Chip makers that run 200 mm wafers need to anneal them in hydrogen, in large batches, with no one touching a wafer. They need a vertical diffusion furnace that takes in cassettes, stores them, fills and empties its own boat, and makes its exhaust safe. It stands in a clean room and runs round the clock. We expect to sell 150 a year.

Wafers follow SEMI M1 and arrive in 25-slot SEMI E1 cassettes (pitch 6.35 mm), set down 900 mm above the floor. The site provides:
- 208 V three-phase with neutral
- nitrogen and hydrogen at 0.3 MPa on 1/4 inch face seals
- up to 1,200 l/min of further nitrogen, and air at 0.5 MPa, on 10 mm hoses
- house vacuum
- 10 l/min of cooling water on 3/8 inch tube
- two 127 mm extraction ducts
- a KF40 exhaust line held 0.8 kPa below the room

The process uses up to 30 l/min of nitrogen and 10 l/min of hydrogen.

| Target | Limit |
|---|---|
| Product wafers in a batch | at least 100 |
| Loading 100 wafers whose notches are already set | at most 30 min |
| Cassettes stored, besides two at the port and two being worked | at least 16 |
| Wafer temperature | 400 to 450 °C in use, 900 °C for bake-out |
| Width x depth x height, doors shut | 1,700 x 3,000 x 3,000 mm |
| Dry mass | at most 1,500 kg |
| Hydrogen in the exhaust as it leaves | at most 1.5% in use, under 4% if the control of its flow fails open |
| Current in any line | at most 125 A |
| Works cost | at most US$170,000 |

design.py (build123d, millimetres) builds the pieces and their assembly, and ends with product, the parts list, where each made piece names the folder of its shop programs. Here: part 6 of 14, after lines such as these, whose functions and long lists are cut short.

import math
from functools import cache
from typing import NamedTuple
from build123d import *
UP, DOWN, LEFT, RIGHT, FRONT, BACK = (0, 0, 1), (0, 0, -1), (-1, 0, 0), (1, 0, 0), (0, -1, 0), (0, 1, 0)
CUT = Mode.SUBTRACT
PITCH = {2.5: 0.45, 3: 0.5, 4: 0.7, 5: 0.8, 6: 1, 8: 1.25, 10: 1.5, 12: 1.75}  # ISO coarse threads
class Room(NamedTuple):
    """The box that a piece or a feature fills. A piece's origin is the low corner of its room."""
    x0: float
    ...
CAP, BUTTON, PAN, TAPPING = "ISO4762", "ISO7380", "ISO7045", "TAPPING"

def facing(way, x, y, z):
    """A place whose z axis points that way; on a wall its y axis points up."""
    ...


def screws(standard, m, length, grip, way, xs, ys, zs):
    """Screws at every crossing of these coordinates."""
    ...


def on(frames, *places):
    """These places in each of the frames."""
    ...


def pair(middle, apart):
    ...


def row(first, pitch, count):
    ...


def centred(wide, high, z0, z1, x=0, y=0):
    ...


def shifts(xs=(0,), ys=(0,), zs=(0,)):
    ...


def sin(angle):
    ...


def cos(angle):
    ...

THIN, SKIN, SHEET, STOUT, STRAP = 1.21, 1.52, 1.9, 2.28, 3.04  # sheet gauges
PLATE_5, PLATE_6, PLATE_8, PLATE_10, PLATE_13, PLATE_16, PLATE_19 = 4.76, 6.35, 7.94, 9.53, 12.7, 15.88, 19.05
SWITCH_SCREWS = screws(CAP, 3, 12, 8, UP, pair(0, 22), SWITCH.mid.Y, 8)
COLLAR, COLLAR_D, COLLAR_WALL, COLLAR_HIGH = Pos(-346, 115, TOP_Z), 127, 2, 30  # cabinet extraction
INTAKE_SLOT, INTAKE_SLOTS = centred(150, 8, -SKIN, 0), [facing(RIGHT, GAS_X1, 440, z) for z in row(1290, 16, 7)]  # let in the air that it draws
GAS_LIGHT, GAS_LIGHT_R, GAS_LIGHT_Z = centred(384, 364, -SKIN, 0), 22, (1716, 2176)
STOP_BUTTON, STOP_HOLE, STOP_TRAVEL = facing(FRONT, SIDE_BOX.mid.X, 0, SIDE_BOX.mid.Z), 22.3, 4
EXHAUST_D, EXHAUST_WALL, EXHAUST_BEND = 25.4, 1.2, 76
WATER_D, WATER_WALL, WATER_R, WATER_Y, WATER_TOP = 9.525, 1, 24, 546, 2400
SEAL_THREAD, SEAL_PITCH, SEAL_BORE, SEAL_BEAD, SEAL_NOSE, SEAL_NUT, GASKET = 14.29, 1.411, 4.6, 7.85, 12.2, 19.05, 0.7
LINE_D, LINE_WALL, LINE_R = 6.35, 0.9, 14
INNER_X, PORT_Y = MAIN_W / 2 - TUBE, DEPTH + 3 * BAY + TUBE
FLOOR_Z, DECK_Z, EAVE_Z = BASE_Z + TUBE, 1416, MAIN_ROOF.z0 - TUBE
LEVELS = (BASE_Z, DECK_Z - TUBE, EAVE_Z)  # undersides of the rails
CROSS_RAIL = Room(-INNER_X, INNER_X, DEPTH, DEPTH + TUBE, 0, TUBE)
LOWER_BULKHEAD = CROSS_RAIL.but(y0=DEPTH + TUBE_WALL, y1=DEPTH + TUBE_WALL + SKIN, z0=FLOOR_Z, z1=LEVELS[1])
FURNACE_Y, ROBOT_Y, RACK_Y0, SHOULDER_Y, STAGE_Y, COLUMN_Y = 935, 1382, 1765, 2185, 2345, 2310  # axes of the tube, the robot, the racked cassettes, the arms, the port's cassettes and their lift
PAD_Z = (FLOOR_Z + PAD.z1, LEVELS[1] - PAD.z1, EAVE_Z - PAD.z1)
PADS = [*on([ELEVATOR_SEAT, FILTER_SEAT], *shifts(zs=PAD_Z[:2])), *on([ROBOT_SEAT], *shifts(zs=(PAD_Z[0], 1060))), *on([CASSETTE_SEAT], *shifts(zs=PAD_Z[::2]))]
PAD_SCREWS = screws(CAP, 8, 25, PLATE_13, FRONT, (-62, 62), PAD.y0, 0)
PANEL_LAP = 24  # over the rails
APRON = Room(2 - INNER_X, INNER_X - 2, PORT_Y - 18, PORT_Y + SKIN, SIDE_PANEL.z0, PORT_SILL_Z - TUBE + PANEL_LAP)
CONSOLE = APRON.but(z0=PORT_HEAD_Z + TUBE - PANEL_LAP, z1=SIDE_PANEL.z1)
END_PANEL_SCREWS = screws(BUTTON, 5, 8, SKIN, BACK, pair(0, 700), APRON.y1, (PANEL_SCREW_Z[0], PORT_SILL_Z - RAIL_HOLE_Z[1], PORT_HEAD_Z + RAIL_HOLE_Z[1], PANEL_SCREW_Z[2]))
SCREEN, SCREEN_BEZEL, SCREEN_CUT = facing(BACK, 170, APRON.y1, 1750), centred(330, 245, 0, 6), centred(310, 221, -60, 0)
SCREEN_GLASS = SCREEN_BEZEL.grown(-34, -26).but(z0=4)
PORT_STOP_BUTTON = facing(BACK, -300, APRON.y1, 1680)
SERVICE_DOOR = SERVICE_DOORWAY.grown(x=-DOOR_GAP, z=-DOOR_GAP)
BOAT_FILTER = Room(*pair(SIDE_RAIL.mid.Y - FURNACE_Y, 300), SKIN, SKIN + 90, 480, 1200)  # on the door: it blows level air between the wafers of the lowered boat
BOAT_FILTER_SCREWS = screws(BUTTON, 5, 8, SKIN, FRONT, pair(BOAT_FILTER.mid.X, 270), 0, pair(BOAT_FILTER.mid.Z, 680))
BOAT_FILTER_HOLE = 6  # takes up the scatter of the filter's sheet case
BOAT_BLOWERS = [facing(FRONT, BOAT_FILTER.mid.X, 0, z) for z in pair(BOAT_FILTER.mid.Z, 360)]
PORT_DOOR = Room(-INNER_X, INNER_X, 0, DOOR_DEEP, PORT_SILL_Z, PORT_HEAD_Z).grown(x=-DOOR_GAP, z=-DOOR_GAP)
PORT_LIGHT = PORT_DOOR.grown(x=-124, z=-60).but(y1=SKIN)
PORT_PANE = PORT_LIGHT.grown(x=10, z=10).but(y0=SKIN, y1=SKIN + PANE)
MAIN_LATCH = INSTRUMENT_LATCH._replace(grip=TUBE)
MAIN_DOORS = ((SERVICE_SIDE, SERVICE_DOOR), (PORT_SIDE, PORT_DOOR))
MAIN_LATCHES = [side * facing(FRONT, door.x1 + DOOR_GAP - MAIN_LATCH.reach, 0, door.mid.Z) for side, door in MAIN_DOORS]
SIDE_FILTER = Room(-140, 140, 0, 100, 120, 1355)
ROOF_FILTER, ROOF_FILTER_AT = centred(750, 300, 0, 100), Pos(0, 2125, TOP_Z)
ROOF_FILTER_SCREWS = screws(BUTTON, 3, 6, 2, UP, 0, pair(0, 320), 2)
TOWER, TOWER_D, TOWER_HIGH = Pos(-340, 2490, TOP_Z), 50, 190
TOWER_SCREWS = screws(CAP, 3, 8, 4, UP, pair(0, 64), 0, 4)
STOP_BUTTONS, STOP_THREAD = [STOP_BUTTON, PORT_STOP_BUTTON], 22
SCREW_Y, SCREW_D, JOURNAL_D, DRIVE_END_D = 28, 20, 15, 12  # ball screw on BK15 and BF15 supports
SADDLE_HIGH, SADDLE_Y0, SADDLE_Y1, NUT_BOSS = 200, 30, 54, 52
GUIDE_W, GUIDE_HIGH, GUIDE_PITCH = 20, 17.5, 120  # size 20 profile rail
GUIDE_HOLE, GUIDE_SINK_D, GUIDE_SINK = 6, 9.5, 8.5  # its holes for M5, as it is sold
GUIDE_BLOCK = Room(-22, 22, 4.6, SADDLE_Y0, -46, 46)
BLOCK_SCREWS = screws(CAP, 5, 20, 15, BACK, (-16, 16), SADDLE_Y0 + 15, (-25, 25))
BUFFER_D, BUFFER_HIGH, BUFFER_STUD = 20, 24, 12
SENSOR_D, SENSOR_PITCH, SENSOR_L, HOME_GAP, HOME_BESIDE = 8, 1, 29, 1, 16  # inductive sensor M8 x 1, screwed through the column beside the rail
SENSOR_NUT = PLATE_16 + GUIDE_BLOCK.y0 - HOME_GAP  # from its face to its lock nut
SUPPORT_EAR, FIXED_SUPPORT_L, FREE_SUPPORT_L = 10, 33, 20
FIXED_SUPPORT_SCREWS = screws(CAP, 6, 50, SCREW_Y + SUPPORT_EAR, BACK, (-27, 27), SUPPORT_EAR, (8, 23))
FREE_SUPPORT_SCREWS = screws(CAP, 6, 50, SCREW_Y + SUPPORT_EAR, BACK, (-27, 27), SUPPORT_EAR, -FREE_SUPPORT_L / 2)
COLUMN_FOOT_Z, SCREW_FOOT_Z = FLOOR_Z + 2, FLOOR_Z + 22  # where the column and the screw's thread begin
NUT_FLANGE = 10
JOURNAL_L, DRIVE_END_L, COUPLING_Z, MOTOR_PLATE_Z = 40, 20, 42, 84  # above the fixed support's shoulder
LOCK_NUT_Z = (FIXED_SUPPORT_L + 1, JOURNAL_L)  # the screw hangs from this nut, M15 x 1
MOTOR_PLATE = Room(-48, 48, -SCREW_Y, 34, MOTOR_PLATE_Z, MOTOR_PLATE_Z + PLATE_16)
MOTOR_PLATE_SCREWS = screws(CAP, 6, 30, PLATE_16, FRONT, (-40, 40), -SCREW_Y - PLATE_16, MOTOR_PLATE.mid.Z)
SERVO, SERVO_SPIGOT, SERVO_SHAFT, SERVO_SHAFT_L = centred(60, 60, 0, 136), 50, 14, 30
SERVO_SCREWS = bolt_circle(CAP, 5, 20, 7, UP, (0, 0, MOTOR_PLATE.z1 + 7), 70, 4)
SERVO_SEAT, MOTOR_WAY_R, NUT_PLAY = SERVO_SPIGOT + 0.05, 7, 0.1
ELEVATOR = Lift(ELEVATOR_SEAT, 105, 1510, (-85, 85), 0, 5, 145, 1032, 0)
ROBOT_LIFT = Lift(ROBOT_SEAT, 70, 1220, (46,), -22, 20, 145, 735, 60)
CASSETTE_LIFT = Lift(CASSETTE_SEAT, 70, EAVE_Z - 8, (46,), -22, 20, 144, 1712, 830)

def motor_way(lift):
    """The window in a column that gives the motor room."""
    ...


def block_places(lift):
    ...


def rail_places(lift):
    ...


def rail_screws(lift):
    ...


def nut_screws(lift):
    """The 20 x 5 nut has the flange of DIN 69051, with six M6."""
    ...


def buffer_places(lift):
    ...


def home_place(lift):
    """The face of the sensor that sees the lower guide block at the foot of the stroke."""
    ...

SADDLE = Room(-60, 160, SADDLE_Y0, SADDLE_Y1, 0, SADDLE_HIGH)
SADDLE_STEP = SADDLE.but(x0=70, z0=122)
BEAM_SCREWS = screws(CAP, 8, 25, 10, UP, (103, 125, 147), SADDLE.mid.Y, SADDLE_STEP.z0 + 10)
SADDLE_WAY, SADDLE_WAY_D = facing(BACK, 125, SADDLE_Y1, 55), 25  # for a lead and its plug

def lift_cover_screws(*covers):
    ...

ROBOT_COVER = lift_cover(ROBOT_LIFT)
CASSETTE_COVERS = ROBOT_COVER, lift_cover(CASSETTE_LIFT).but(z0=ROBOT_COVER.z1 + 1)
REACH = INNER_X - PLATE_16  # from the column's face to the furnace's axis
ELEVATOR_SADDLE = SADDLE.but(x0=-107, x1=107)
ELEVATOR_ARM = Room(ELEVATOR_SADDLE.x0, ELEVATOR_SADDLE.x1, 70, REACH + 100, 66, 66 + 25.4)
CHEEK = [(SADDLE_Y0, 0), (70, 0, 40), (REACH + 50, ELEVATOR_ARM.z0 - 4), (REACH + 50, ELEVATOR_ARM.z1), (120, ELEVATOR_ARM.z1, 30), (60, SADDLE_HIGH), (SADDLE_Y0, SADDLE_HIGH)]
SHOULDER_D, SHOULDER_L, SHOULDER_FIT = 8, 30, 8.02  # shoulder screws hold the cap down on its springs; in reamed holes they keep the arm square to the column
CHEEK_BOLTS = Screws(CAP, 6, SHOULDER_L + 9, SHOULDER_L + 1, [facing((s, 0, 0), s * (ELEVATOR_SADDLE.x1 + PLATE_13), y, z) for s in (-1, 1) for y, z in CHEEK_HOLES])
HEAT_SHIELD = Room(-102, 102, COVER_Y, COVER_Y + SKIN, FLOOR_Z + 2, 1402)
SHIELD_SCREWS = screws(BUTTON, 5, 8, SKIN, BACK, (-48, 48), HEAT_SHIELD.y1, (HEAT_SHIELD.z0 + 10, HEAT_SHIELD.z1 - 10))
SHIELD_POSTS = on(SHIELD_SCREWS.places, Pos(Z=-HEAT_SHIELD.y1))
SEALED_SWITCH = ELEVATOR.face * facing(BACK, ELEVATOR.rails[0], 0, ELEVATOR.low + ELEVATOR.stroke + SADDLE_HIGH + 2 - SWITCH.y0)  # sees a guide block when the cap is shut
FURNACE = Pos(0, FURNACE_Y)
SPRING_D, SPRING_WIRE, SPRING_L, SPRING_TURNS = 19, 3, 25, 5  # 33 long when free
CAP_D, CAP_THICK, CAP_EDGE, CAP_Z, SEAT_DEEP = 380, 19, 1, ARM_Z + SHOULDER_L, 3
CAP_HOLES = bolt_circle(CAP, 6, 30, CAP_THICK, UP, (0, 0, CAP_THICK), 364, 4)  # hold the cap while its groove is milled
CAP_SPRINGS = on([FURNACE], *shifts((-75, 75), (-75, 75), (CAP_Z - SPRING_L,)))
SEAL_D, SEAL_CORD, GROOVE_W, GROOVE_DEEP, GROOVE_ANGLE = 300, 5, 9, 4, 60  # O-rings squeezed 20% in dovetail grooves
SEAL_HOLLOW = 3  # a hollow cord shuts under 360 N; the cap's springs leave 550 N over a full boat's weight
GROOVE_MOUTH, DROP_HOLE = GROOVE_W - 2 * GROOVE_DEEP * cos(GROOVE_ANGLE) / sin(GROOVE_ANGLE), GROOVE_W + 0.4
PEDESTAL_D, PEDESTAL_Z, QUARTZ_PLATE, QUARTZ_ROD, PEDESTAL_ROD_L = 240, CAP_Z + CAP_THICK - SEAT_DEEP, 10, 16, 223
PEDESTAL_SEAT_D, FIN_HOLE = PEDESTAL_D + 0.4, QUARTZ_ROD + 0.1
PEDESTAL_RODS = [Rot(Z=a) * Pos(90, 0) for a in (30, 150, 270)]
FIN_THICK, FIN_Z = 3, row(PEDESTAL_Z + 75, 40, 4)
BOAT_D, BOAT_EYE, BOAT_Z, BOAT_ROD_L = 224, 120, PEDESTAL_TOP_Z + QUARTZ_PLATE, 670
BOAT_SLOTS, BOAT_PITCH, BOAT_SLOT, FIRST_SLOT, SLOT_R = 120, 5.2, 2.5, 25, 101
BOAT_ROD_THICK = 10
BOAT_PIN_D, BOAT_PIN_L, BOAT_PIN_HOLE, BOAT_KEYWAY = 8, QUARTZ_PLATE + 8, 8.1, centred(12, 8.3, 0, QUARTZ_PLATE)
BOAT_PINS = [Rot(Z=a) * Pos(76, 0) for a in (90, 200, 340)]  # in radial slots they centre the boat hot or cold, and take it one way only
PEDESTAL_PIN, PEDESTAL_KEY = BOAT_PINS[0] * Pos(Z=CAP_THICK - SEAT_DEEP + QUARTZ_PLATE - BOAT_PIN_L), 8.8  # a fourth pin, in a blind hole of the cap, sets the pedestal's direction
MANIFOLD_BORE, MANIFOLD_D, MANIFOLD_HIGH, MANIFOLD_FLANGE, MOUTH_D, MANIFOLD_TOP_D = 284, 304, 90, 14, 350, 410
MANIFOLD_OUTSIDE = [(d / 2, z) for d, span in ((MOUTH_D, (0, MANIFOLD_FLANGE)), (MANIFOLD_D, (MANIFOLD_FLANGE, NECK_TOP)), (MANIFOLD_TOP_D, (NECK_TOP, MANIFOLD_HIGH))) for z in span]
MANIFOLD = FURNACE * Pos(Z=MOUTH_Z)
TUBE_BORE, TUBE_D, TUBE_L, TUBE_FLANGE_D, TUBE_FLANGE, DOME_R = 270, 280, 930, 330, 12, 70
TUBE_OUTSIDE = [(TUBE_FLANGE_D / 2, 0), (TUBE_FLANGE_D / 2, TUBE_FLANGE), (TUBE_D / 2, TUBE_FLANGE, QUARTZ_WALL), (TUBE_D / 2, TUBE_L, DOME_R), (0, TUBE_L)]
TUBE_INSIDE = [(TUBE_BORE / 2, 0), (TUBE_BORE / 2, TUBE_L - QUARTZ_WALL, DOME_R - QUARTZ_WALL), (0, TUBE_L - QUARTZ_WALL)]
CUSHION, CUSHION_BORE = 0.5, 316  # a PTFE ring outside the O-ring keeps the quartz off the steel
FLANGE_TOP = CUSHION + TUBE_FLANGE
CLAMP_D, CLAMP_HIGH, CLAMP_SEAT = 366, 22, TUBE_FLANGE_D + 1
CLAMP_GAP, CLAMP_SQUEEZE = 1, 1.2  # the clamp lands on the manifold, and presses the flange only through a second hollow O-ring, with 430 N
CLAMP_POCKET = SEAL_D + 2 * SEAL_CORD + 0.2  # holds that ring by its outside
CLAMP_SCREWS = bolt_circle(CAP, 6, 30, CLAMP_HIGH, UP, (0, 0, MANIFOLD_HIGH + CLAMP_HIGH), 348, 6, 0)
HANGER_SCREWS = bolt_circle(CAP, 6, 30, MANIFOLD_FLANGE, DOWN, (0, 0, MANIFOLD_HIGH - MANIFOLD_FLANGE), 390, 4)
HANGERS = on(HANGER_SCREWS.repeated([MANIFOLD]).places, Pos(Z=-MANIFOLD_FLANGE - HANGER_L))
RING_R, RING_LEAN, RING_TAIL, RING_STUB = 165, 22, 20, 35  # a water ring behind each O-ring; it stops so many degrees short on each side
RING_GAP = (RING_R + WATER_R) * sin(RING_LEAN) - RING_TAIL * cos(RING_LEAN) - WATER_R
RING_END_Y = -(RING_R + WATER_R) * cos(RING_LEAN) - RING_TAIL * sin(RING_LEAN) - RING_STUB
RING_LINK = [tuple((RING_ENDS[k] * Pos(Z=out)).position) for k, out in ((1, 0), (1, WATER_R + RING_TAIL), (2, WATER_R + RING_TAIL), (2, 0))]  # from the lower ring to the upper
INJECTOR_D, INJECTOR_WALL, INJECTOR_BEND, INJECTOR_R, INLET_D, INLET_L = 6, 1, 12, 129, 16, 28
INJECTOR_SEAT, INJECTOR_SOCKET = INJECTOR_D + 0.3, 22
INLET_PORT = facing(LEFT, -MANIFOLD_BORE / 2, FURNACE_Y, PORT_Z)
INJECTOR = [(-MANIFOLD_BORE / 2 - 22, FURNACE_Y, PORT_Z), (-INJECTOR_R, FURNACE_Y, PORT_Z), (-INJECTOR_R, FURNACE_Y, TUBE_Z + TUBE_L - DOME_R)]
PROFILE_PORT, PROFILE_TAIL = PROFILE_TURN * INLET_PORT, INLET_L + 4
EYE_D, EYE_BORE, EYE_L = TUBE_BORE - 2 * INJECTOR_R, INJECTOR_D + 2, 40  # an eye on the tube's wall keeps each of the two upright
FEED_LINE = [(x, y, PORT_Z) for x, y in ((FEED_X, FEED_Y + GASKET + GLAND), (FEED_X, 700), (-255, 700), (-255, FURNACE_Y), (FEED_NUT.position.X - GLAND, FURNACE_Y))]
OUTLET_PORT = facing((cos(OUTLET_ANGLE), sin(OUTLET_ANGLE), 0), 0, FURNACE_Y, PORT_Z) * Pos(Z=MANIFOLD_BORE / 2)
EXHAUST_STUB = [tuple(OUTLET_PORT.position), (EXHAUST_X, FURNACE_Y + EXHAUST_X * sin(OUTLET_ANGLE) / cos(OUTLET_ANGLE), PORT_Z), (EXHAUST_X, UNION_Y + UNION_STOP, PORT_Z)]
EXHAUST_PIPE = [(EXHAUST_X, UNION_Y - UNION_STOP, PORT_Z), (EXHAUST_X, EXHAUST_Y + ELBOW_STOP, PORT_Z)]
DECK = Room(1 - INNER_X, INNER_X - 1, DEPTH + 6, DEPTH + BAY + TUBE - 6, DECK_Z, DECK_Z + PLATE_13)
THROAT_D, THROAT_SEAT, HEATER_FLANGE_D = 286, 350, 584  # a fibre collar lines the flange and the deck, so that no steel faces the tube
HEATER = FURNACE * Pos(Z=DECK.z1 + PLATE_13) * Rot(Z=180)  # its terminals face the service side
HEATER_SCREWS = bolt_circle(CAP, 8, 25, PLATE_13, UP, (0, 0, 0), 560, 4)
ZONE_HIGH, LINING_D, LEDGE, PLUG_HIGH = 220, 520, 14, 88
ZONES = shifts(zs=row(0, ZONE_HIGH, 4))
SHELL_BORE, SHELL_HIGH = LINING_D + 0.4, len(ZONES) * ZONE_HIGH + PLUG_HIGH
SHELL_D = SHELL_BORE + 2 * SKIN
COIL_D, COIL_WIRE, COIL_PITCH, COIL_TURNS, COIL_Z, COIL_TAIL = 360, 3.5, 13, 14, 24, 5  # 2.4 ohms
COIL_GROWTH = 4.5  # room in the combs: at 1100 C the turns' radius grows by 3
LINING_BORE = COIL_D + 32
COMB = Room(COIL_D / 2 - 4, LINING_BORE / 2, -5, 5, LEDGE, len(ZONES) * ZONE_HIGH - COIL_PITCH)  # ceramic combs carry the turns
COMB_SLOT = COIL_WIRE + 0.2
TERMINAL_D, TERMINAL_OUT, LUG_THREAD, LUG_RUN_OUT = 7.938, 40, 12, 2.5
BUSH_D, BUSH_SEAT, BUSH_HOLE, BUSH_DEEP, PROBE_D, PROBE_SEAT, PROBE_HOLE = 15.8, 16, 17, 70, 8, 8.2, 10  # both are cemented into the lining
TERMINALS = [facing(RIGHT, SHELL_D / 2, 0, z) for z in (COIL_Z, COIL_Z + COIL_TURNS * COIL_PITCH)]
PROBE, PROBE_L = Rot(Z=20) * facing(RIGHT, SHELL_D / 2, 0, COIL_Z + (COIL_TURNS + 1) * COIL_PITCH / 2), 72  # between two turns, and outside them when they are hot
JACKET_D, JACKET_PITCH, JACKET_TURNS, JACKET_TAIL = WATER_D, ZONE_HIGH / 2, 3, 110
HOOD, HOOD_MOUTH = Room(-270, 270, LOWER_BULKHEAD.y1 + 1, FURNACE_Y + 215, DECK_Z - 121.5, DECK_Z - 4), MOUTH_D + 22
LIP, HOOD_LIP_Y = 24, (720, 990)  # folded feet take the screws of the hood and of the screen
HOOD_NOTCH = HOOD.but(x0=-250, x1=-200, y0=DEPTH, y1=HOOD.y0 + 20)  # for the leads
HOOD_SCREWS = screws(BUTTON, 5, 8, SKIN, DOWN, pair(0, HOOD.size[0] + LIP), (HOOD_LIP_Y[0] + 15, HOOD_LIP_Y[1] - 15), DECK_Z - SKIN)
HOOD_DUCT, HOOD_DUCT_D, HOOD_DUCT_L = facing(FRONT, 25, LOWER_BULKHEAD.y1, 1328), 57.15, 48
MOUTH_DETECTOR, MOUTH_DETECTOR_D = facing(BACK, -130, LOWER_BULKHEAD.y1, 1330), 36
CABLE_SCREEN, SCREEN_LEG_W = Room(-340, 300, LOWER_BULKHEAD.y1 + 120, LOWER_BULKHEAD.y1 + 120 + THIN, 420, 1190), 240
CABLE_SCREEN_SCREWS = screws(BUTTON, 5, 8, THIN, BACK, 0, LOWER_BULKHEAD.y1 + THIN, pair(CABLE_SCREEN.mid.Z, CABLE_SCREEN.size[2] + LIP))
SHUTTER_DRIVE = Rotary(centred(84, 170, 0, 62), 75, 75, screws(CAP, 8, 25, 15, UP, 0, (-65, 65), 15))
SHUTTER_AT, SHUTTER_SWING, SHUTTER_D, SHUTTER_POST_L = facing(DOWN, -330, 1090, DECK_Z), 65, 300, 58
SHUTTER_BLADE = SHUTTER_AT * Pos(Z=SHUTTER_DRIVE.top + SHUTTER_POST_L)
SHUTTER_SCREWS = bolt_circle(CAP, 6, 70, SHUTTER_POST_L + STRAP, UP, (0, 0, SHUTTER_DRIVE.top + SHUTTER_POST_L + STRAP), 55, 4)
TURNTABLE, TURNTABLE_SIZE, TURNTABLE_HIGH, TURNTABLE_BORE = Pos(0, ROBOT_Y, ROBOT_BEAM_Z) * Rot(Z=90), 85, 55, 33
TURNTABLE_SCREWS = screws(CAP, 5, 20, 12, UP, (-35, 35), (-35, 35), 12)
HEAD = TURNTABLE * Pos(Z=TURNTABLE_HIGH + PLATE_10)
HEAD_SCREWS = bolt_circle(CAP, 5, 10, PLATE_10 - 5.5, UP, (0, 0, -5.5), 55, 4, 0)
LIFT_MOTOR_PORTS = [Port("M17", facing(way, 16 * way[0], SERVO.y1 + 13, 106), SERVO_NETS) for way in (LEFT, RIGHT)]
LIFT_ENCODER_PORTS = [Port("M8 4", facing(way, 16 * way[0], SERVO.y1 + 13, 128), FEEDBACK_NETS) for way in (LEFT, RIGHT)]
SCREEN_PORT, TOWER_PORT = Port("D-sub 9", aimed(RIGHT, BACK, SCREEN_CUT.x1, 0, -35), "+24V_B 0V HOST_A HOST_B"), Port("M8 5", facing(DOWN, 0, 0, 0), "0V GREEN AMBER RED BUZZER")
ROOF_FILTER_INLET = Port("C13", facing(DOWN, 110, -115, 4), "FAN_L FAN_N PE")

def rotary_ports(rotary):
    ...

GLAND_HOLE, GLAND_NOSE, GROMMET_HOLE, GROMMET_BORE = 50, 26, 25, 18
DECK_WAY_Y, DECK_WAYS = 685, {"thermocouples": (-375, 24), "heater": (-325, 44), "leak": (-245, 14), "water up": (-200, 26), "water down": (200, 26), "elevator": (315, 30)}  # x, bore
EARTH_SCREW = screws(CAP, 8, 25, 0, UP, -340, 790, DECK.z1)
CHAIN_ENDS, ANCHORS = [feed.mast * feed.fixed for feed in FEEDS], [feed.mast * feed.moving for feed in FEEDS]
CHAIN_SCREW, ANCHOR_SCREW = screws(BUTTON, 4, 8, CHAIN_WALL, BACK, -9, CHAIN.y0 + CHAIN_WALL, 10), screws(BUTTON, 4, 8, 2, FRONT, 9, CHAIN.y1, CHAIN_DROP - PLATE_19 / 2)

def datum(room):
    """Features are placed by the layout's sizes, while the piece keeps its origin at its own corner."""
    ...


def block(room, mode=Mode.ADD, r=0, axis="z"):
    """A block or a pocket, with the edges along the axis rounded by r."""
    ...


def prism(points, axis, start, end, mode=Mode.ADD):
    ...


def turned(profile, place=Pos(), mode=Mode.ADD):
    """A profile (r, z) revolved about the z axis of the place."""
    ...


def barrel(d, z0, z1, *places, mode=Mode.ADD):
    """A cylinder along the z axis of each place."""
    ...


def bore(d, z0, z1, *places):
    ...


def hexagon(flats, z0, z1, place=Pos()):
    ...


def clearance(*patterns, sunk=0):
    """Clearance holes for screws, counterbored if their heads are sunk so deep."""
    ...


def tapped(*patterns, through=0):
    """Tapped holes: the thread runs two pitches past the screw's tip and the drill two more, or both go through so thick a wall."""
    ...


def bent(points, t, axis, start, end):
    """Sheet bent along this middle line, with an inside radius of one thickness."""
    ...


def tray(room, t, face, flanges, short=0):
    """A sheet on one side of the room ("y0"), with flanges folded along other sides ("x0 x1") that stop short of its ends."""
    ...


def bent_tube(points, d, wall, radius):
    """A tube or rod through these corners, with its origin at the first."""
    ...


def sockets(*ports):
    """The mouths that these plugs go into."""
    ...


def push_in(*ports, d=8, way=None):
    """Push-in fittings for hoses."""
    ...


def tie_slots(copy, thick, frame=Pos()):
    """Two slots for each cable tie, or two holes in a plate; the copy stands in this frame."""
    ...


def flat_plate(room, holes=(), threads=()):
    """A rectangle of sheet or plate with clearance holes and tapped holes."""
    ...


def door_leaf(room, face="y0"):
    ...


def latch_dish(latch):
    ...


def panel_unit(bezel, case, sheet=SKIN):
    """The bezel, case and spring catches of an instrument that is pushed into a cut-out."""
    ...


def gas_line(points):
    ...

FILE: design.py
def make_port_apron():
    with BuildPart() as apron, datum(APRON):
        tray(APRON, SKIN, "y1", "x0 x1", short=PANEL_LAP + 2)
        clearance(END_PANEL_SCREWS)
    return apron.part


def make_console_panel():
    with BuildPart() as panel, datum(CONSOLE):
        tray(CONSOLE, SKIN, "y1", "x0 x1", short=PANEL_LAP + 2)
        clearance(END_PANEL_SCREWS)
        with Locations(SCREEN):
            block(SCREEN_CUT, CUT)
        bore(STOP_HOLE, -SKIN, 0, PORT_STOP_BUTTON)
    return panel.part


def make_main_controller():
    with BuildPart() as unit:
        panel_unit(SCREEN_BEZEL, SCREEN_CUT)
        sockets(SCREEN_PORT)
        block(SCREEN_GLASS, CUT)
    return unit.part


def main_door(k):
    side, door = MAIN_DOORS[k]
    door_leaf(door)
    with Locations(side.inverse() * MAIN_LATCHES[k]):
        block(latch_dish(MAIN_LATCH), CUT)


def make_service_door():
    with BuildPart() as door, datum(SERVICE_DOOR):
        main_door(0)
        with Locations(*on(BOAT_BLOWERS, *shifts(ys=row(-72, 16, 10)))):
            block(INTAKE_SLOT, CUT, 3)
        bore(BOAT_FILTER_HOLE, -SKIN, 0, *BOAT_FILTER_SCREWS.places)
    return door.part


def make_port_door():
    with BuildPart() as door, datum(PORT_DOOR):
        main_door(1)
        block(PORT_LIGHT, CUT, GAS_LIGHT_R, "y")
    return door.part


def make_port_window():
    with BuildPart() as pane, datum(PORT_PANE):
        block(PORT_PANE, r=10, axis="y")
    return pane.part


def make_side_filter():
    with BuildPart() as unit, datum(SIDE_FILTER):
        block(SIDE_FILTER)
        block(SIDE_FILTER.grown(x=-15, z=-15).but(y0=SIDE_FILTER.y1 - 4), CUT)  # the filter's face
        bore(160, -10, 0, *(facing(FRONT, 0, 0, z) for z in pair(SIDE_FILTER.mid.Z, 600)))  # the blowers' inlets
        tapped(PAD_SCREWS.repeated(shifts(zs=PAD_Z[:2])))
    return unit.part


def make_boat_filter():
    with BuildPart() as unit, datum(BOAT_FILTER):
        block(BOAT_FILTER)
        block(BOAT_FILTER.grown(x=-15, z=-15).but(y0=BOAT_FILTER.y1 - 4), CUT)  # the filter's face
        bore(220, -12, 0, *BOAT_BLOWERS)
        tapped(BOAT_FILTER_SCREWS)
    return unit.part


def make_roof_filter():
    with BuildPart() as unit:
        block(ROOF_FILTER)
        block(ROOF_FILTER.grown(y=20).but(z1=2))
        block(ROOF_FILTER.grown(-15, -15).but(z1=4), CUT)
        bore(160, ROOF_FILTER.z1 - 10, ROOF_FILTER.z1, *shifts(pair(0, 360)))
        clearance(ROOF_FILTER_SCREWS)
        sockets(ROOF_FILTER_INLET)
    return unit.part


def make_signal_tower():
    with BuildPart() as tower:
        turned([(0, 0), (38, 0), (38, 4), (TOWER_D / 2, 4), (TOWER_D / 2, TOWER_HIGH, 4), (0, TOWER_HIGH)])
        clearance(TOWER_SCREWS)
        sockets(TOWER_PORT)
    return tower.part


# Fittings of both units

def make_stop_switch():
    with BuildPart() as switch:
        turned([(0, -42), (10, -42), (10, -14), (STOP_THREAD / 2, -14), (STOP_THREAD / 2, 0), (32, 0), (31, 20), (28, 20), (26, 4), (15, 4), (15, 12 - STOP_TRAVEL), (0, 12 - STOP_TRAVEL)])
        bore(10.2, -6, 12)
        bore(13.2, -9 - STOP_TRAVEL, -6)
    return switch.part


def make_stop_switch_nut():
    with BuildPart() as nut:
        hexagon(27, -6, 0)
        bore(STOP_THREAD, -6, 0)
    return nut.part


def make_stop_button():
    with BuildPart() as button:
        turned([(0, -9), (6.5, -9), (6.5, -6), (5, -6), (5, 12), (22, 12), (22, 21, 4), (0, 24)])
    return button.part


# Lifts

def lift_column(lift, sensor_seat=True):
    into = lift.face.inverse()
    head, foot = into * lift.on_screw(lift.shoulder), into * lift.on_screw(SCREW_FOOT_Z)
    with BuildPart() as column:
        block(Room(-lift.half, lift.half, -PLATE_16, 0, COLUMN_FOOT_Z, lift.top))
        block(motor_way(lift), CUT, MOTOR_WAY_R, "y")
        clearance(MOTOR_PLATE_SCREWS.repeated([head]))
        tapped(PAD_SCREWS.repeated(on([into], *PADS)), rail_screws(lift).repeated(on([into], *rail_places(lift))),
               FIXED_SUPPORT_SCREWS.repeated([head]), FREE_SUPPORT_SCREWS.repeated([foot]), through=PLATE_16)
        bore(6, -PLATE_16, 0, *buffer_places(lift))  # tapped M6
        if lift is ELEVATOR:
            bore(5, -PLATE_16, 0, *SHIELD_POSTS)  # tapped M5
            tapped(SWITCH_SCREWS.repeated([into * SEALED_SWITCH]), through=PLATE_16)
        else:
            tapped(lift_cover_screws(ROBOT_COVER) if lift is ROBOT_LIFT else lift_cover_screws(*CASSETTE_COVERS))
        if sensor_seat:
            bore(SENSOR_D, -SENSOR_L, 0, home_place(lift))  # tapped M8 x 1
    return column.part


def make_elevator_column():
    return lift_column(ELEVATOR)


def make_robot_column():
    return lift_column(ROBOT_LIFT)


def make_cassette_column():
    return lift_column(CASSETTE_LIFT)


def rail_section(wide, high, play=0):
    """The waisted section of a profile rail."""
    side = [(wide / 2 + play, 0), (wide / 2 + play, 0.4 * high), (0.38 * wide + play, 0.52 * high), (0.38 * wide + play, 0.68 * high), (wide / 2 + play, 0.8 * high), (wide / 2 + play, high + play)]
    return side + [(-x, y) for x, y in side[::-1]]


def make_guide_rail(lift):
    with BuildPart() as rail:
        prism(rail_section(GUIDE_W, GUIDE_HIGH), "z", 0, lift.stroke + SADDLE_HIGH)
        bore(GUIDE_HOLE, GUIDE_SINK - GUIDE_HIGH, 0, *rail_screws(lift).places)
        bore(GUIDE_SINK_D, 0, GUIDE_SINK, *rail_screws(lift).places)
    return rail.part


def make_guide_block():
    with BuildPart() as carriage:
        block(GUIDE_BLOCK.grown(z=-13))
        block(GUIDE_BLOCK.grown(-0.5, -0.5))  # end caps and wipers
        prism(rail_section(GUIDE_W, GUIDE_HIGH, 0.04), "z", GUIDE_BLOCK.z0, GUIDE_BLOCK.z1, CUT)
        tapped(BLOCK_SCREWS)
    return carriage.part


def make_lift_buffer():
    with BuildPart() as buffer:
        turned([(0, -BUFFER_STUD), (3, -BUFFER_STUD), (3, 0), (BUFFER_D / 2, 0), (BUFFER_D / 2, BUFFER_HIGH, 2), (0, BUFFER_HIGH)])
    return buffer.part


def make_ball_screw(lift):
    foot = SCREW_FOOT_Z - lift.shoulder
    with BuildPart() as screw:
        barrel(SCREW_D, foot, 0)
        barrel(JOURNAL_D, foot - 16, JOURNAL_L)
        barrel(DRIVE_END_D, JOURNAL_L, JOURNAL_L + DRIVE_END_L)
    return screw.part


def make_ball_nut(lift):
    d, long, flange, _ = lift.nut
    with BuildPart() as nut:
        barrel(flange, 0, NUT_FLANGE)
        block(centred(flange, d + 8, 0, NUT_FLANGE), Mode.INTERSECT)
        barrel(d, NUT_FLANGE - long, 0)
        bore(SCREW_D + 0.1, NUT_FLANGE - long, NUT_FLANGE)
        clearance(nut_screws(lift))
    return nut.part


def support_block(z0, z1, pattern):
    prism([(35, -SCREW_Y), (35, SUPPORT_EAR), (20, SUPPORT_EAR), (20, 20), (-20, 20), (-20, SUPPORT_EAR), (-35, SUPPORT_EAR), (-35, -SCREW_Y)], "z", z0, z1)
    clearance(pattern)


def make_fixed_support():
    with BuildPart() as housing:
        support_block(2, FIXED_SUPPORT_L, FIXED_SUPPORT_SCREWS)
        bore(20.2, 0, FIXED_SUPPORT_L)
        bore(24.1, 6.95, 25.05)
    return housing.part


def make_fixed_support_race():
    with BuildPart() as race:
        barrel(20, 0, JOURNAL_L)
        barrel(24, 7, 25)  # the angular contact pair
        hexagon(22, *LOCK_NUT_Z)
        bore(JOURNAL_D - 0.015, 0, JOURNAL_L)
        bore(JOURNAL_D, *LOCK_NUT_Z)
    return race.part


def make_free_support():
    with BuildPart() as housing:
        support_block(-FREE_SUPPORT_L, 0, FREE_SUPPORT_SCREWS)
        bore(22.1, -FREE_SUPPORT_L, 0)
    return housing.part


def make_free_support_race():
    with BuildPart() as race:
        barrel(22, -9, 0)
        bore(JOURNAL_D - 0.015, -9, 0)
    return race.part


def disc_coupling(d, long, lower, upper, pattern):
    """Two slit clamping hubs with a disc pack between them."""
    hub = 0.4 * long
    with BuildPart() as coupling:
        barrel(d, 0, hub)
        barrel(d - 4, hub, long - hub)
        barrel(d, long - hub, long)
        bore(lower, 0, long / 2)
        bore(upper, long / 2, long)
        for z in (0, long - hub):
            block(Room(0, d / 2, -0.6, 0.6, z, z + hub), CUT)
        clearance(pattern, sunk=d)
        tapped(pattern, through=d)
    return coupling.part


def make_motor_plate():
    x, y0, y1 = MOTOR_PLATE.x1, MOTOR_PLATE.y0, MOTOR_PLATE.y1
    with BuildPart() as plate, datum(MOTOR_PLATE):
        prism([(x, y0), (x, y1, 8), (-x, y1, 8), (-x, y0), (-27, y0, 6), (-21, -y1, 3), (21, -y1, 3), (27, y0, 6)], "z", MOTOR_PLATE.z0, MOTOR_PLATE.z1)
        bore(SERVO_SEAT, MOTOR_PLATE.z0, MOTOR_PLATE.z1)
        tapped(SERVO_SCREWS, through=PLATE_16)
        tapped(MOTOR_PLATE_SCREWS)
    return plate.part


def make_lift_motor():
    flange = SERVO_SCREWS.repeated([Pos(Z=-MOTOR_PLATE.z1)])
    with BuildPart() as motor:
        block(SERVO, r=4)
        barrel(SERVO_SPIGOT, -3, 0)
        with GridLocations(60, 60, 2, 2):  # room for the screws
            block(centred(21, 21, flange.grip, SERVO.z1), CUT, 5)
        block(Room(-16, 16, SERVO.y1, SERVO.y1 + 26, 90, SERVO.z1), r=2)  # its sockets turn to either side
        sockets(*LIFT_MOTOR_PORTS, *LIFT_ENCODER_PORTS)
        bore(SERVO_SHAFT + 0.1, -3, 60)
        bore(30.2, 9.9, 60.1)
        clearance(flange)
    return motor.part


def make_lift_motor_shaft():
    with BuildPart() as shaft:
        barrel(SERVO_SHAFT, -SERVO_SHAFT_L, 10)
        barrel(30, 10, 60)
    return shaft.part


def saddle_seats(lift):
    """The boss of the ball nut, the way for the screw and the holes for the guide blocks."""
    screw = Pos(lift.screw, SCREW_Y)
    block(Room(*pair(lift.screw, 70), 4, SADDLE_Y0, SADDLE_HIGH - NUT_BOSS, SADDLE_HIGH))
    block(Room(*pair(lift.screw, 26), SADDLE_Y0, SCREW_Y + 13, -10, SADDLE_HIGH - NUT_BOSS), CUT)
    bore(lift.nut[0] + NUT_PLAY, SADDLE_HIGH - NUT_BOSS - 8, SADDLE_HIGH, screw)
    tapped(nut_screws(lift).repeated([screw * Pos(Z=SADDLE_HIGH)]))
    clearance(BLOCK_SCREWS.repeated(block_places(lift)), sunk=SADDLE.size[1] - BLOCK_SCREWS.grip)


def make_lift_saddle():
    with BuildPart() as saddle:
        block(SADDLE)
        block(SADDLE_STEP.but(x1=SADDLE.x1 + 20, z1=SADDLE_HIGH + 20), CUT, 8, "y")
        saddle_seats(ROBOT_LIFT)
        tapped(BEAM_SCREWS)
        bore(SADDLE_WAY_D, SADDLE_Y0 - SADDLE_Y1, 0, SADDLE_WAY)
    return saddle.part


def make_home_sensor():
    with BuildPart() as sensor:
        turned([(0, 0), (3.3, 0), (3.3, -1), (SENSOR_D / 2, -1.5), (SENSOR_D / 2, 4 - SENSOR_L), (3.3, 4 - SENSOR_L), (2.6, -SENSOR_L), (0, -SENSOR_L)])
        hexagon(13, -SENSOR_NUT - 4, -SENSOR_NUT)  # lock nut
    return sensor.part


def cover_angle(cover):
    with BuildPart() as angle:
        tray(cover, THIN, "y1", "x0")
        clearance(lift_cover_screws(cover))
    return angle.part


def make_lift_cover():
    return cover_angle(ROBOT_COVER)


def make_cassette_top_cover():
    return cover_angle(CASSETTE_COVERS[1])


def cheek_seats():
    bore(SHOULDER_FIT, -CHEEK_BOLTS.grip, 0, *CHEEK_BOLTS.places)
    tapped(CHEEK_BOLTS)

def make_elevator_saddle():
    with BuildPart() as saddle:
        block(ELEVATOR_SADDLE)
        saddle_seats(ELEVATOR)
        cheek_seats()
    return saddle.part


def make_elevator_cheek():
    with BuildPart() as cheek:
        prism(CHEEK, "x", 0, PLATE_13)
        bore(SHOULDER_FIT, -PLATE_13, 0, *CHEEK_BOLTS.repeated([Pos(X=-ELEVATOR_SADDLE.x1)]).places)
    return cheek.part


def make_elevator_arm():
    springs = on([ELEVATOR.saddle.inverse()], *CAP_SPRINGS)
    with BuildPart() as arm, datum(ELEVATOR_ARM):
        block(ELEVATOR_ARM)
        fillet(arm.edges().filter_by(Axis.Z).group_by(Axis.Y)[-1], 25)
        block(ELEVATOR_ARM.grown(x=-35).but(y0=ELEVATOR_ARM.y0 + 35, y1=REACH - 115), CUT, 20)
        bore(SPRING_D + SPRING_WIRE + 1, 0, SPRING_L, *springs)
        bore(SHOULDER_D + 0.4, -ELEVATOR_ARM.size[2], 0, *springs)
        cheek_seats()
    return arm.part


def make_heat_shield():
    return flat_plate(HEAT_SHIELD, holes=[SHIELD_SCREWS])


def pillar(m, flats, long):
    """A hexagon pillar with a stud below and a tapped hole above."""
    with BuildPart() as post:
        hexagon(flats, 0, long)
        barrel(m, -1.5 * m, 0)
        bore(m, long - 3 * m, long)
    return post.part


def pillar_threads(m, long):
    return [thread(True, m, PITCH[m], -1.5 * m, 0), thread(False, m, PITCH[m], long, long - 3 * m)]


# Seal cap, pedestal and boat

def disc(d, thick, hole=0):
    with BuildPart() as plate:
        barrel(d, 0, thick)
        if hole:
            bore(hole, 0, thick)
    return plate.part


def wound(d, wire, pitch, turns, wall=0, tail=0):
    """Wire or tube wound upward about z from the x axis, half a turn at a time, with a straight tail at each end."""
    with BuildPart(mode=Mode.PRIVATE) as coil:
        with BuildLine() as path:
            for k in range(2 * turns):
                side = (-1) ** k
                TangentArc((side * d / 2, 0, k * pitch / 2), (-side * d / 2, 0, (k + 1) * pitch / 2), tangent=(0, side, 0))
            if tail:
                Line((d / 2, -tail, 0), (d / 2, 0, 0))
                Line((d / 2, 0, turns * pitch), (d / 2, tail, turns * pitch))
        with BuildSketch(Plane((d / 2, -tail, 0), z_dir=BACK)):
            Circle(wire / 2)
            if wall:
                Circle(wire / 2 - wall, mode=CUT)
        sweep(path=path.wire())
    return coil.part


def seal_groove(z):
    """A dovetail groove for a ring that seals on a face at z; its drop hole lets the cutter in and the ring out."""
    r = (SEAL_D + SEAL_CORD) / 2
    turned([(r - GROOVE_MOUTH / 2, z), (r - GROOVE_W / 2, z - GROOVE_DEEP), (r + GROOVE_W / 2, z - GROOVE_DEEP), (r + GROOVE_MOUTH / 2, z)], mode=CUT)
    bore(DROP_HOLE, z - GROOVE_DEEP, z, Pos(r, 0))


def make_seal_cap():
    with BuildPart() as cap:
        barrel(CAP_D, 0, CAP_THICK)
        chamfer(cap.edges().filter_by(GeomType.CIRCLE), CAP_EDGE)
        bore(PEDESTAL_SEAT_D, CAP_THICK - SEAT_DEEP, CAP_THICK)
        seal_groove(CAP_THICK)
        turned([(0, -3), (PEDESTAL_KEY / 2, -0.4), (PEDESTAL_KEY / 2, BOAT_PIN_L), (0, BOAT_PIN_L)], PEDESTAL_PIN, CUT)
        clearance(CAP_HOLES)
        tapped(screws(CAP, 6, 9, 0, DOWN, (-75, 75), (-75, 75), 0))
    return cap.part


def make_cap_spring():
    with BuildPart() as spring:
        add(wound(SPRING_D, SPRING_WIRE, SPRING_L / SPRING_TURNS, SPRING_TURNS))
        block(centred(30, 30, 0, SPRING_L), Mode.INTERSECT)
    return spring.part


def make_cap_bolt():
    with BuildPart() as bolt:
        barrel(13, -5.5, 0)
        barrel(SHOULDER_D, 0, SHOULDER_L)
        barrel(6, SHOULDER_L, SHOULDER_L + 9)
        with BuildSketch(Plane.XY.offset(-5.5)):
            RegularPolygon(2, 6, major_radius=False)
        extrude(amount=3.3, mode=CUT)
    return bolt.part


def make_o_ring(d, cord):
    with BuildPart() as ring:
        Torus((d + cord) / 2, cord / 2)
    return ring.part


def make_main_seal():
    with BuildPart() as ring:
        add(make_o_ring(SEAL_D, SEAL_CORD))
        Torus((SEAL_D + SEAL_CORD) / 2, SEAL_HOLLOW / 2, mode=CUT)
    return ring.part


def make_pedestal_plate():
    with BuildPart() as plate:
        barrel(PEDESTAL_D, 0, QUARTZ_PLATE)
        bore(BOAT_PIN_HOLE, 0, QUARTZ_PLATE, *BOAT_PINS)
    return plate.part


def make_boat_pin():
    return disc(BOAT_PIN_D, BOAT_PIN_L)


def make_pedestal_rod():
    return disc(QUARTZ_ROD, PEDESTAL_ROD_L)


def make_pedestal_fin():
    with BuildPart() as fin:
        barrel(PEDESTAL_D, 0, FIN_THICK)
        bore(FIN_HOLE, 0, FIN_THICK, *PEDESTAL_RODS)
    return fin.part


def make_boat_plate():
    with BuildPart() as plate:
        barrel(BOAT_D, 0, QUARTZ_PLATE)
        bore(BOAT_EYE, 0, QUARTZ_PLATE)
        with Locations(*BOAT_PINS):
            block(BOAT_KEYWAY, CUT, 4)
    return plate.part


def make_boat_rod():
    with BuildPart() as rod:
        block(centred(QUARTZ_ROD, BOAT_ROD_THICK, 0, BOAT_ROD_L))
        with Locations(*shifts(zs=row(FIRST_SLOT, BOAT_PITCH, BOAT_SLOTS))):
            block(Room(-QUARTZ_ROD, -1, -QUARTZ_ROD, QUARTZ_ROD, 0, BOAT_SLOT), CUT)
    return rod.part


# Manifold, tube and their lines

def make_manifold():
    with BuildPart() as manifold:
        turned([(MANIFOLD_BORE / 2, 0), *MANIFOLD_OUTSIDE, (MANIFOLD_BORE / 2, MANIFOLD_HIGH)])
        seal_groove(MANIFOLD_HIGH + CUSHION)
        tapped(CLAMP_SCREWS, through=MANIFOLD_FLANGE)
        clearance(HANGER_SCREWS)
        bore(INLET_D, -2, INLET_L, *on([MANIFOLD.inverse()], INLET_PORT, PROFILE_PORT))
        bore(EXHAUST_D, -2, INLET_L, MANIFOLD.inverse() * OUTLET_PORT)
    return manifold.part


def make_cooling_half_ring():
    with BuildPart() as ring:
        with BuildLine() as path:
            tail = Line((RING_GAP, RING_END_Y), (RING_GAP, RING_END_Y + RING_STUB))
            knee = JernArc(tail @ 1, tail % 1, WATER_R, RING_LEAN - 90)
            grip = Line(knee @ 1, knee @ 1 + (knee % 1) * RING_TAIL)
            JernArc(grip @ 1, grip % 1, RING_R, 180 - RING_LEAN)
        with BuildSketch(Plane(tail @ 0, z_dir=BACK)):
            Circle(WATER_D / 2)
            Circle(WATER_D / 2 - WATER_WALL, mode=CUT)
        sweep(path=path.wire())
    return ring.part


def make_ring_link():
    return bent_tube(RING_LINK, WATER_D, WATER_WALL, WATER_R)


def make_inlet_port():
    with BuildPart() as port:
        barrel(INLET_D, 0, INLET_L - 4)
        barrel(LINE_D, INLET_L - 4, INLET_L)
        bore(SEAL_BORE, 0, INLET_L)
        bore(INJECTOR_SEAT, 0, INJECTOR_SOCKET)
        bore(INJECTOR_D + 2.4, 3, 5)  # O-ring groove
    return port.part


def make_gas_injector():
    return bent_tube(INJECTOR, INJECTOR_D, INJECTOR_WALL, INJECTOR_BEND)


def make_profile_thermocouple():
    with BuildPart() as probe:
        add(bent_tube(INJECTOR, INJECTOR_D, 0, INJECTOR_BEND))
        barrel(4, 0, PROFILE_TAIL - INJECTOR_SOCKET, facing(LEFT, 0, 0, 0))
    return probe.part


def make_guide_eye():
    return disc(EYE_D, EYE_L, EYE_BORE)


def make_process_tube():
    with BuildPart() as tube:
        turned(TUBE_OUTSIDE + TUBE_INSIDE[::-1])
    return tube.part


def make_tube_cushion():
    return disc(TUBE_FLANGE_D, CUSHION, CUSHION_BORE)


def make_tube_clamp():
    with BuildPart() as ring:
        barrel(CLAMP_D, 0, CLAMP_HIGH)
        bore(TUBE_D + 6, 0, CLAMP_HIGH)
        bore(CLAMP_SEAT, 0, FLANGE_TOP + CLAMP_GAP)
        bore(CLAMP_POCKET, 0, FLANGE_TOP + SEAL_CORD - CLAMP_SQUEEZE)
        clearance(CLAMP_SCREWS.repeated([Pos(Z=-MANIFOLD_HIGH)]))
    return ring.part


def make_feed_line():
    return gas_line(FEED_LINE)


def make_exhaust_stub():
    return bent_tube(EXHAUST_STUB, EXHAUST_D, EXHAUST_WALL, EXHAUST_BEND)


def make_exhaust_pipe():
    return bent_tube(EXHAUST_PIPE, EXHAUST_D, EXHAUST_WALL, 0)


def make_exhaust_union():
    ends = (Pos(), Rot(X=180))
    with BuildPart() as union:
        barrel(32, -8, 8)
        for end in ends:
            hexagon(38, 7, 27, end)
        bore(EXHAUST_D, -27, 27)  # it slides back along the pipe, so that the manifold is lowered with the tube, whose clamp is undone on the bench
    return union.part


# Deck and heater

def make_scavenger_hood():
    with BuildPart() as hood, datum(HOOD):
        tray(HOOD, SKIN, "z0", "x0 x1 y1")
        for side in (-1, 1):
            wall, top = side * (HOOD.x1 - SKIN / 2), DECK_Z - SKIN / 2
            bent([(HOOD.z1 - 1, wall), (top, wall), (top, side * (HOOD.x1 + LIP))], SKIN, "y", *HOOD_LIP_Y)
        bore(HOOD_MOUTH, HOOD.z0, HOOD.z1, FURNACE)
        block(HOOD.but(y1=CROSS_RAIL.y1 + 1, z0=LEVELS[1] - 1), CUT)  # round the cross rail
        block(HOOD_NOTCH, CUT, 4)
        clearance(HOOD_SCREWS)
    return hood.part


def make_scavenger_duct():
    return disc(HOOD_DUCT_D, HOOD_DUCT_L, HOOD_DUCT_D - 2 * COLLAR_WALL)


def make_mouth_detector():
    r, out = GROMMET_HOLE / 2, MOUTH_DETECTOR_D / 2
    with BuildPart() as head:
        turned([(0, -SKIN - 3), (r - 1, -SKIN - 3), (r + 0.6, -SKIN), (r, -SKIN), (r, 0), (out, 0), (out, 24), (r, 26), (r, 34, 2), (0, 34)])
    return head.part


def make_cable_screen():
    foot, face, low, high = LOWER_BULKHEAD.y1 + THIN / 2, CABLE_SCREEN.mid.Y, CABLE_SCREEN.z0, CABLE_SCREEN.z1
    with BuildPart() as screen, datum(CABLE_SCREEN):
        block(CABLE_SCREEN.grown(z=-3))
        bent([(foot, low - LIP), (foot, low), (face, low), (face, high), (foot, high), (foot, high + LIP)], THIN, "x", *pair(0, SCREEN_LEG_W))
        clearance(CABLE_SCREEN_SCREWS)
    return screen.part


def make_heater_deck():
    with BuildPart() as deck, datum(DECK):
        block(DECK)
        bore(THROAT_SEAT + 2, DECK.z0, DECK.z1, FURNACE)
        block(Room(REACH - 78, INNER_X + 20, *pair(FURNACE_Y, 2 * ELEVATOR.half + 10), DECK.z0, DECK.z1), CUT, 10)  # round the elevator's column
        tapped(HEATER_SCREWS.repeated([HEATER]), SHUTTER_DRIVE.feet.repeated([SHUTTER_AT]), through=PLATE_13)
        bore(6, -PLATE_13, 0, *HANGERS)  # tapped M6
        tapped(HOOD_SCREWS, through=PLATE_13)
        tapped(EARTH_SCREW, through=PLATE_13)
        for x, d in DECK_WAYS.values():
            bore(d, DECK.z0, DECK.z1, Pos(x, DECK_WAY_Y))
    return deck.part


def make_heater_flange():
    with BuildPart() as flange:
        barrel(HEATER_FLANGE_D, -PLATE_13, 0)
        bore(THROAT_SEAT, -PLATE_13, 0)
        clearance(HEATER_SCREWS)
        tapped(HEATER_SCREWS._replace(grip=0).repeated([Rot(Z=25)]), through=PLATE_13)  # for eye bolts
    return flange.part


def make_heater_shell():
    with BuildPart() as shell:
        barrel(SHELL_D, 0, SHELL_HIGH)
        bore(SHELL_BORE, 0, SHELL_HIGH)
        bore(BUSH_HOLE, -5, 1, *on(ZONES, *TERMINALS))
        bore(PROBE_HOLE, -5, 1, *on(ZONES, PROBE))
    return shell.part


def make_heater_lid():
    return disc(SHELL_D, SKIN)


def make_lining_ring():
    through = (COIL_D - SHELL_D) / 2
    with BuildPart() as ring:
        barrel(LINING_D, 0, ZONE_HIGH)
        bore(LINING_BORE, 0, ZONE_HIGH)
        bore(BUSH_SEAT, through, 0, *TERMINALS)
        bore(PROBE_SEAT, through, 0, PROBE)
    return ring.part


def make_throat_ring():
    with BuildPart() as ring:
        barrel(LINING_BORE - 3, 0, LEDGE)
        barrel(THROAT_SEAT - 1, -2 * PLATE_13, 0)
        bore(THROAT_D, -2 * PLATE_13, LEDGE)
    return ring.part


def make_coil_comb():
    slot = Room(COMB.x0, (COIL_D + COIL_WIRE) / 2 + COIL_GROWTH, COMB.y0, COMB.y1, *pair(COIL_Z, COMB_SLOT))
    with BuildPart() as comb:
        block(COMB)
        barrel(LINING_BORE - 0.1, COMB.z0, COMB.z1, mode=Mode.INTERSECT)
        with Locations(*on(ZONES, *shifts(zs=row(0, COIL_PITCH, COIL_TURNS)))):
            block(slot, CUT)
    return comb.part


def make_lining_plug():
    return disc(LINING_D, PLUG_HIGH)


def make_heating_coil():
    return wound(COIL_D, COIL_WIRE, COIL_PITCH, COIL_TURNS, tail=COIL_TAIL)


def make_coil_terminal():
    wire = (COIL_D - SHELL_D) / 2
    with BuildPart() as rod:
        barrel(TERMINAL_D, wire - 3, TERMINAL_OUT)
        block(centred(TERMINAL_D, COIL_WIRE + 0.1, wire - 3, wire + COIL_WIRE / 2), CUT)  # the wire is welded into this slot
        bore(5, TERMINAL_OUT - LUG_THREAD, TERMINAL_OUT)  # tapped M5 for the cable's lug
        bore(5 - PITCH[5], TERMINAL_OUT - LUG_THREAD - LUG_RUN_OUT, TERMINAL_OUT)
    return rod.part


def make_terminal_bush():
    with BuildPart() as bush:
        barrel(BUSH_D, -BUSH_DEEP, 0)
        barrel(24, 0, 12)
        bore(TERMINAL_D + 0.2, -BUSH_DEEP, 12)
    return bush.part


def make_zone_thermocouple():
    with BuildPart() as probe:
        turned([(0, -PROBE_L), (PROBE_D / 2, -PROBE_L, 3), (PROBE_D / 2, 0), (11, 0), (11, 26), (0, 26)])
    return probe.part


def make_water_jacket():
    return wound(SHELL_D + JACKET_D, JACKET_D, JACKET_PITCH, JACKET_TURNS, WATER_WALL, JACKET_TAIL)


# Shutter

def rotary_body(rotary):
    with BuildPart() as body:
        block(rotary.body, r=3)
        bore(rotary.table - 9.9, 8, rotary.body.z1)
        bore(rotary.table - 3.8, 7.9, 16.1)
        clearance(rotary.feet, sunk=rotary.body.z1)
        for absorber in (facing(BACK, x, rotary.body.y1, rotary.body.mid.Z) for x in pair(0, rotary.body.x1)):  # shock absorbers with their lock nuts
            barrel(rotary.table / 5, 0, 0.7 * rotary.table, absorber)
            hexagon(rotary.table / 5 + 4, 0, 5, absorber)
        barrel(6, 0, 15, *shifts(pair(0, rotary.body.x1), (rotary.body.y0 - 4,), (rotary.body.mid.Z,)))  # needles of the speed controllers
        push_in(*rotary_ports(rotary))
    return body.part


def rotary_table(rotary, pattern):
    with BuildPart() as table:
        barrel(rotary.table - 4, 8, 16)
        barrel(rotary.table - 10, 16, rotary.body.z1 + 1)
        barrel(rotary.table, rotary.body.z1 + 1, rotary.top)
        tapped(pattern)
    return table.part


def make_shutter_post():
    with BuildPart() as post:
        barrel(SHUTTER_DRIVE.table, 0, SHUTTER_POST_L)
        bore(36, 0, SHUTTER_POST_L)
        clearance(SHUTTER_SCREWS.repeated([Pos(Z=-SHUTTER_DRIVE.top)]))
    return post.part


def make_shutter_blade():
    centre = (SHUTTER_BLADE.inverse() * FURNACE).position
    hub, rim = 42, SHUTTER_D / 2
    heading = math.degrees(math.atan2(centre.Y, centre.X))
    flank = 90 + math.degrees(math.asin((rim - hub) / math.hypot(centre.X, centre.Y)))
    corners = [(x + r * cos(heading + side * flank), y + r * sin(heading + side * flank)) for x, y, r, side in ((0, 0, hub, -1), (centre.X, centre.Y, rim, -1), (centre.X, centre.Y, rim, 1), (0, 0, hub, 1))]
    with BuildPart() as blade:
        with BuildSketch():
            with BuildLine():
                lower, upper = Line(*corners[:2]), Line(*corners[2:])
                TangentArc(corners[1], corners[2], tangent=lower % 1)
                TangentArc(corners[3], corners[0], tangent=upper % 1)
            make_face()
        extrude(amount=STRAP)
        clearance(SHUTTER_SCREWS.repeated([SHUTTER_BLADE.inverse() * SHUTTER_AT]))
    return blade.part


# Wafer robot

def make_robot_beam():
    table = ROBOT_LIFT.saddle.inverse() * TURNTABLE
    x, y, z = table.position
    with BuildPart() as beam:
        prism([(80, 20, 6), (SADDLE.x1, 20, 6), (SADDLE.x1, y + 45, 10), (x - 45, y + 45, 10), (x - 45, y - 140), (80, 70, 30)], "z", SADDLE_STEP.z0, z)
        bore(TURNTABLE_BORE, -PLATE_19, 0, table)
        clearance(BEAM_SCREWS, sunk=PLATE_19 - BEAM_SCREWS.grip)
        tapped(TURNTABLE_SCREWS.repeated([table]), through=PLATE_19)
        tapped(ANCHOR_SCREW.repeated([ROBOT_LIFT.saddle.inverse() * ANCHORS[0]]))
        tie_slots("Robot beam-1", PLATE_19, ROBOT_LIFT.saddle)
    return beam.part


def make_robot_turn_drive():
    with BuildPart() as case:
        block(centred(TURNTABLE_SIZE, TURNTABLE_SIZE, 0, TURNTABLE_SCREWS.grip), r=4)
        barrel(80, 0, 45)
        block(Room(-21, 21, -135, -30, 3, 45), r=4, axis="y")  # motor
        bore(TURNTABLE_BORE, 0, 45)
        bore(60.1, 24.9, 45)
        bore(68.2, 24.9, 35.1)
        clearance(TURNTABLE_SCREWS)
    return case.part


def make_robot_turntable():
    with BuildPart() as table:
        barrel(68, 25, 35)
        barrel(60, 35, 46)
        barrel(70, 46, TURNTABLE_HIGH)
        bore(TURNTABLE_BORE, 25, TURNTABLE_HIGH)
        tapped(HEAD_SCREWS.repeated([TURNTABLE.inverse() * HEAD]))
    return table.part
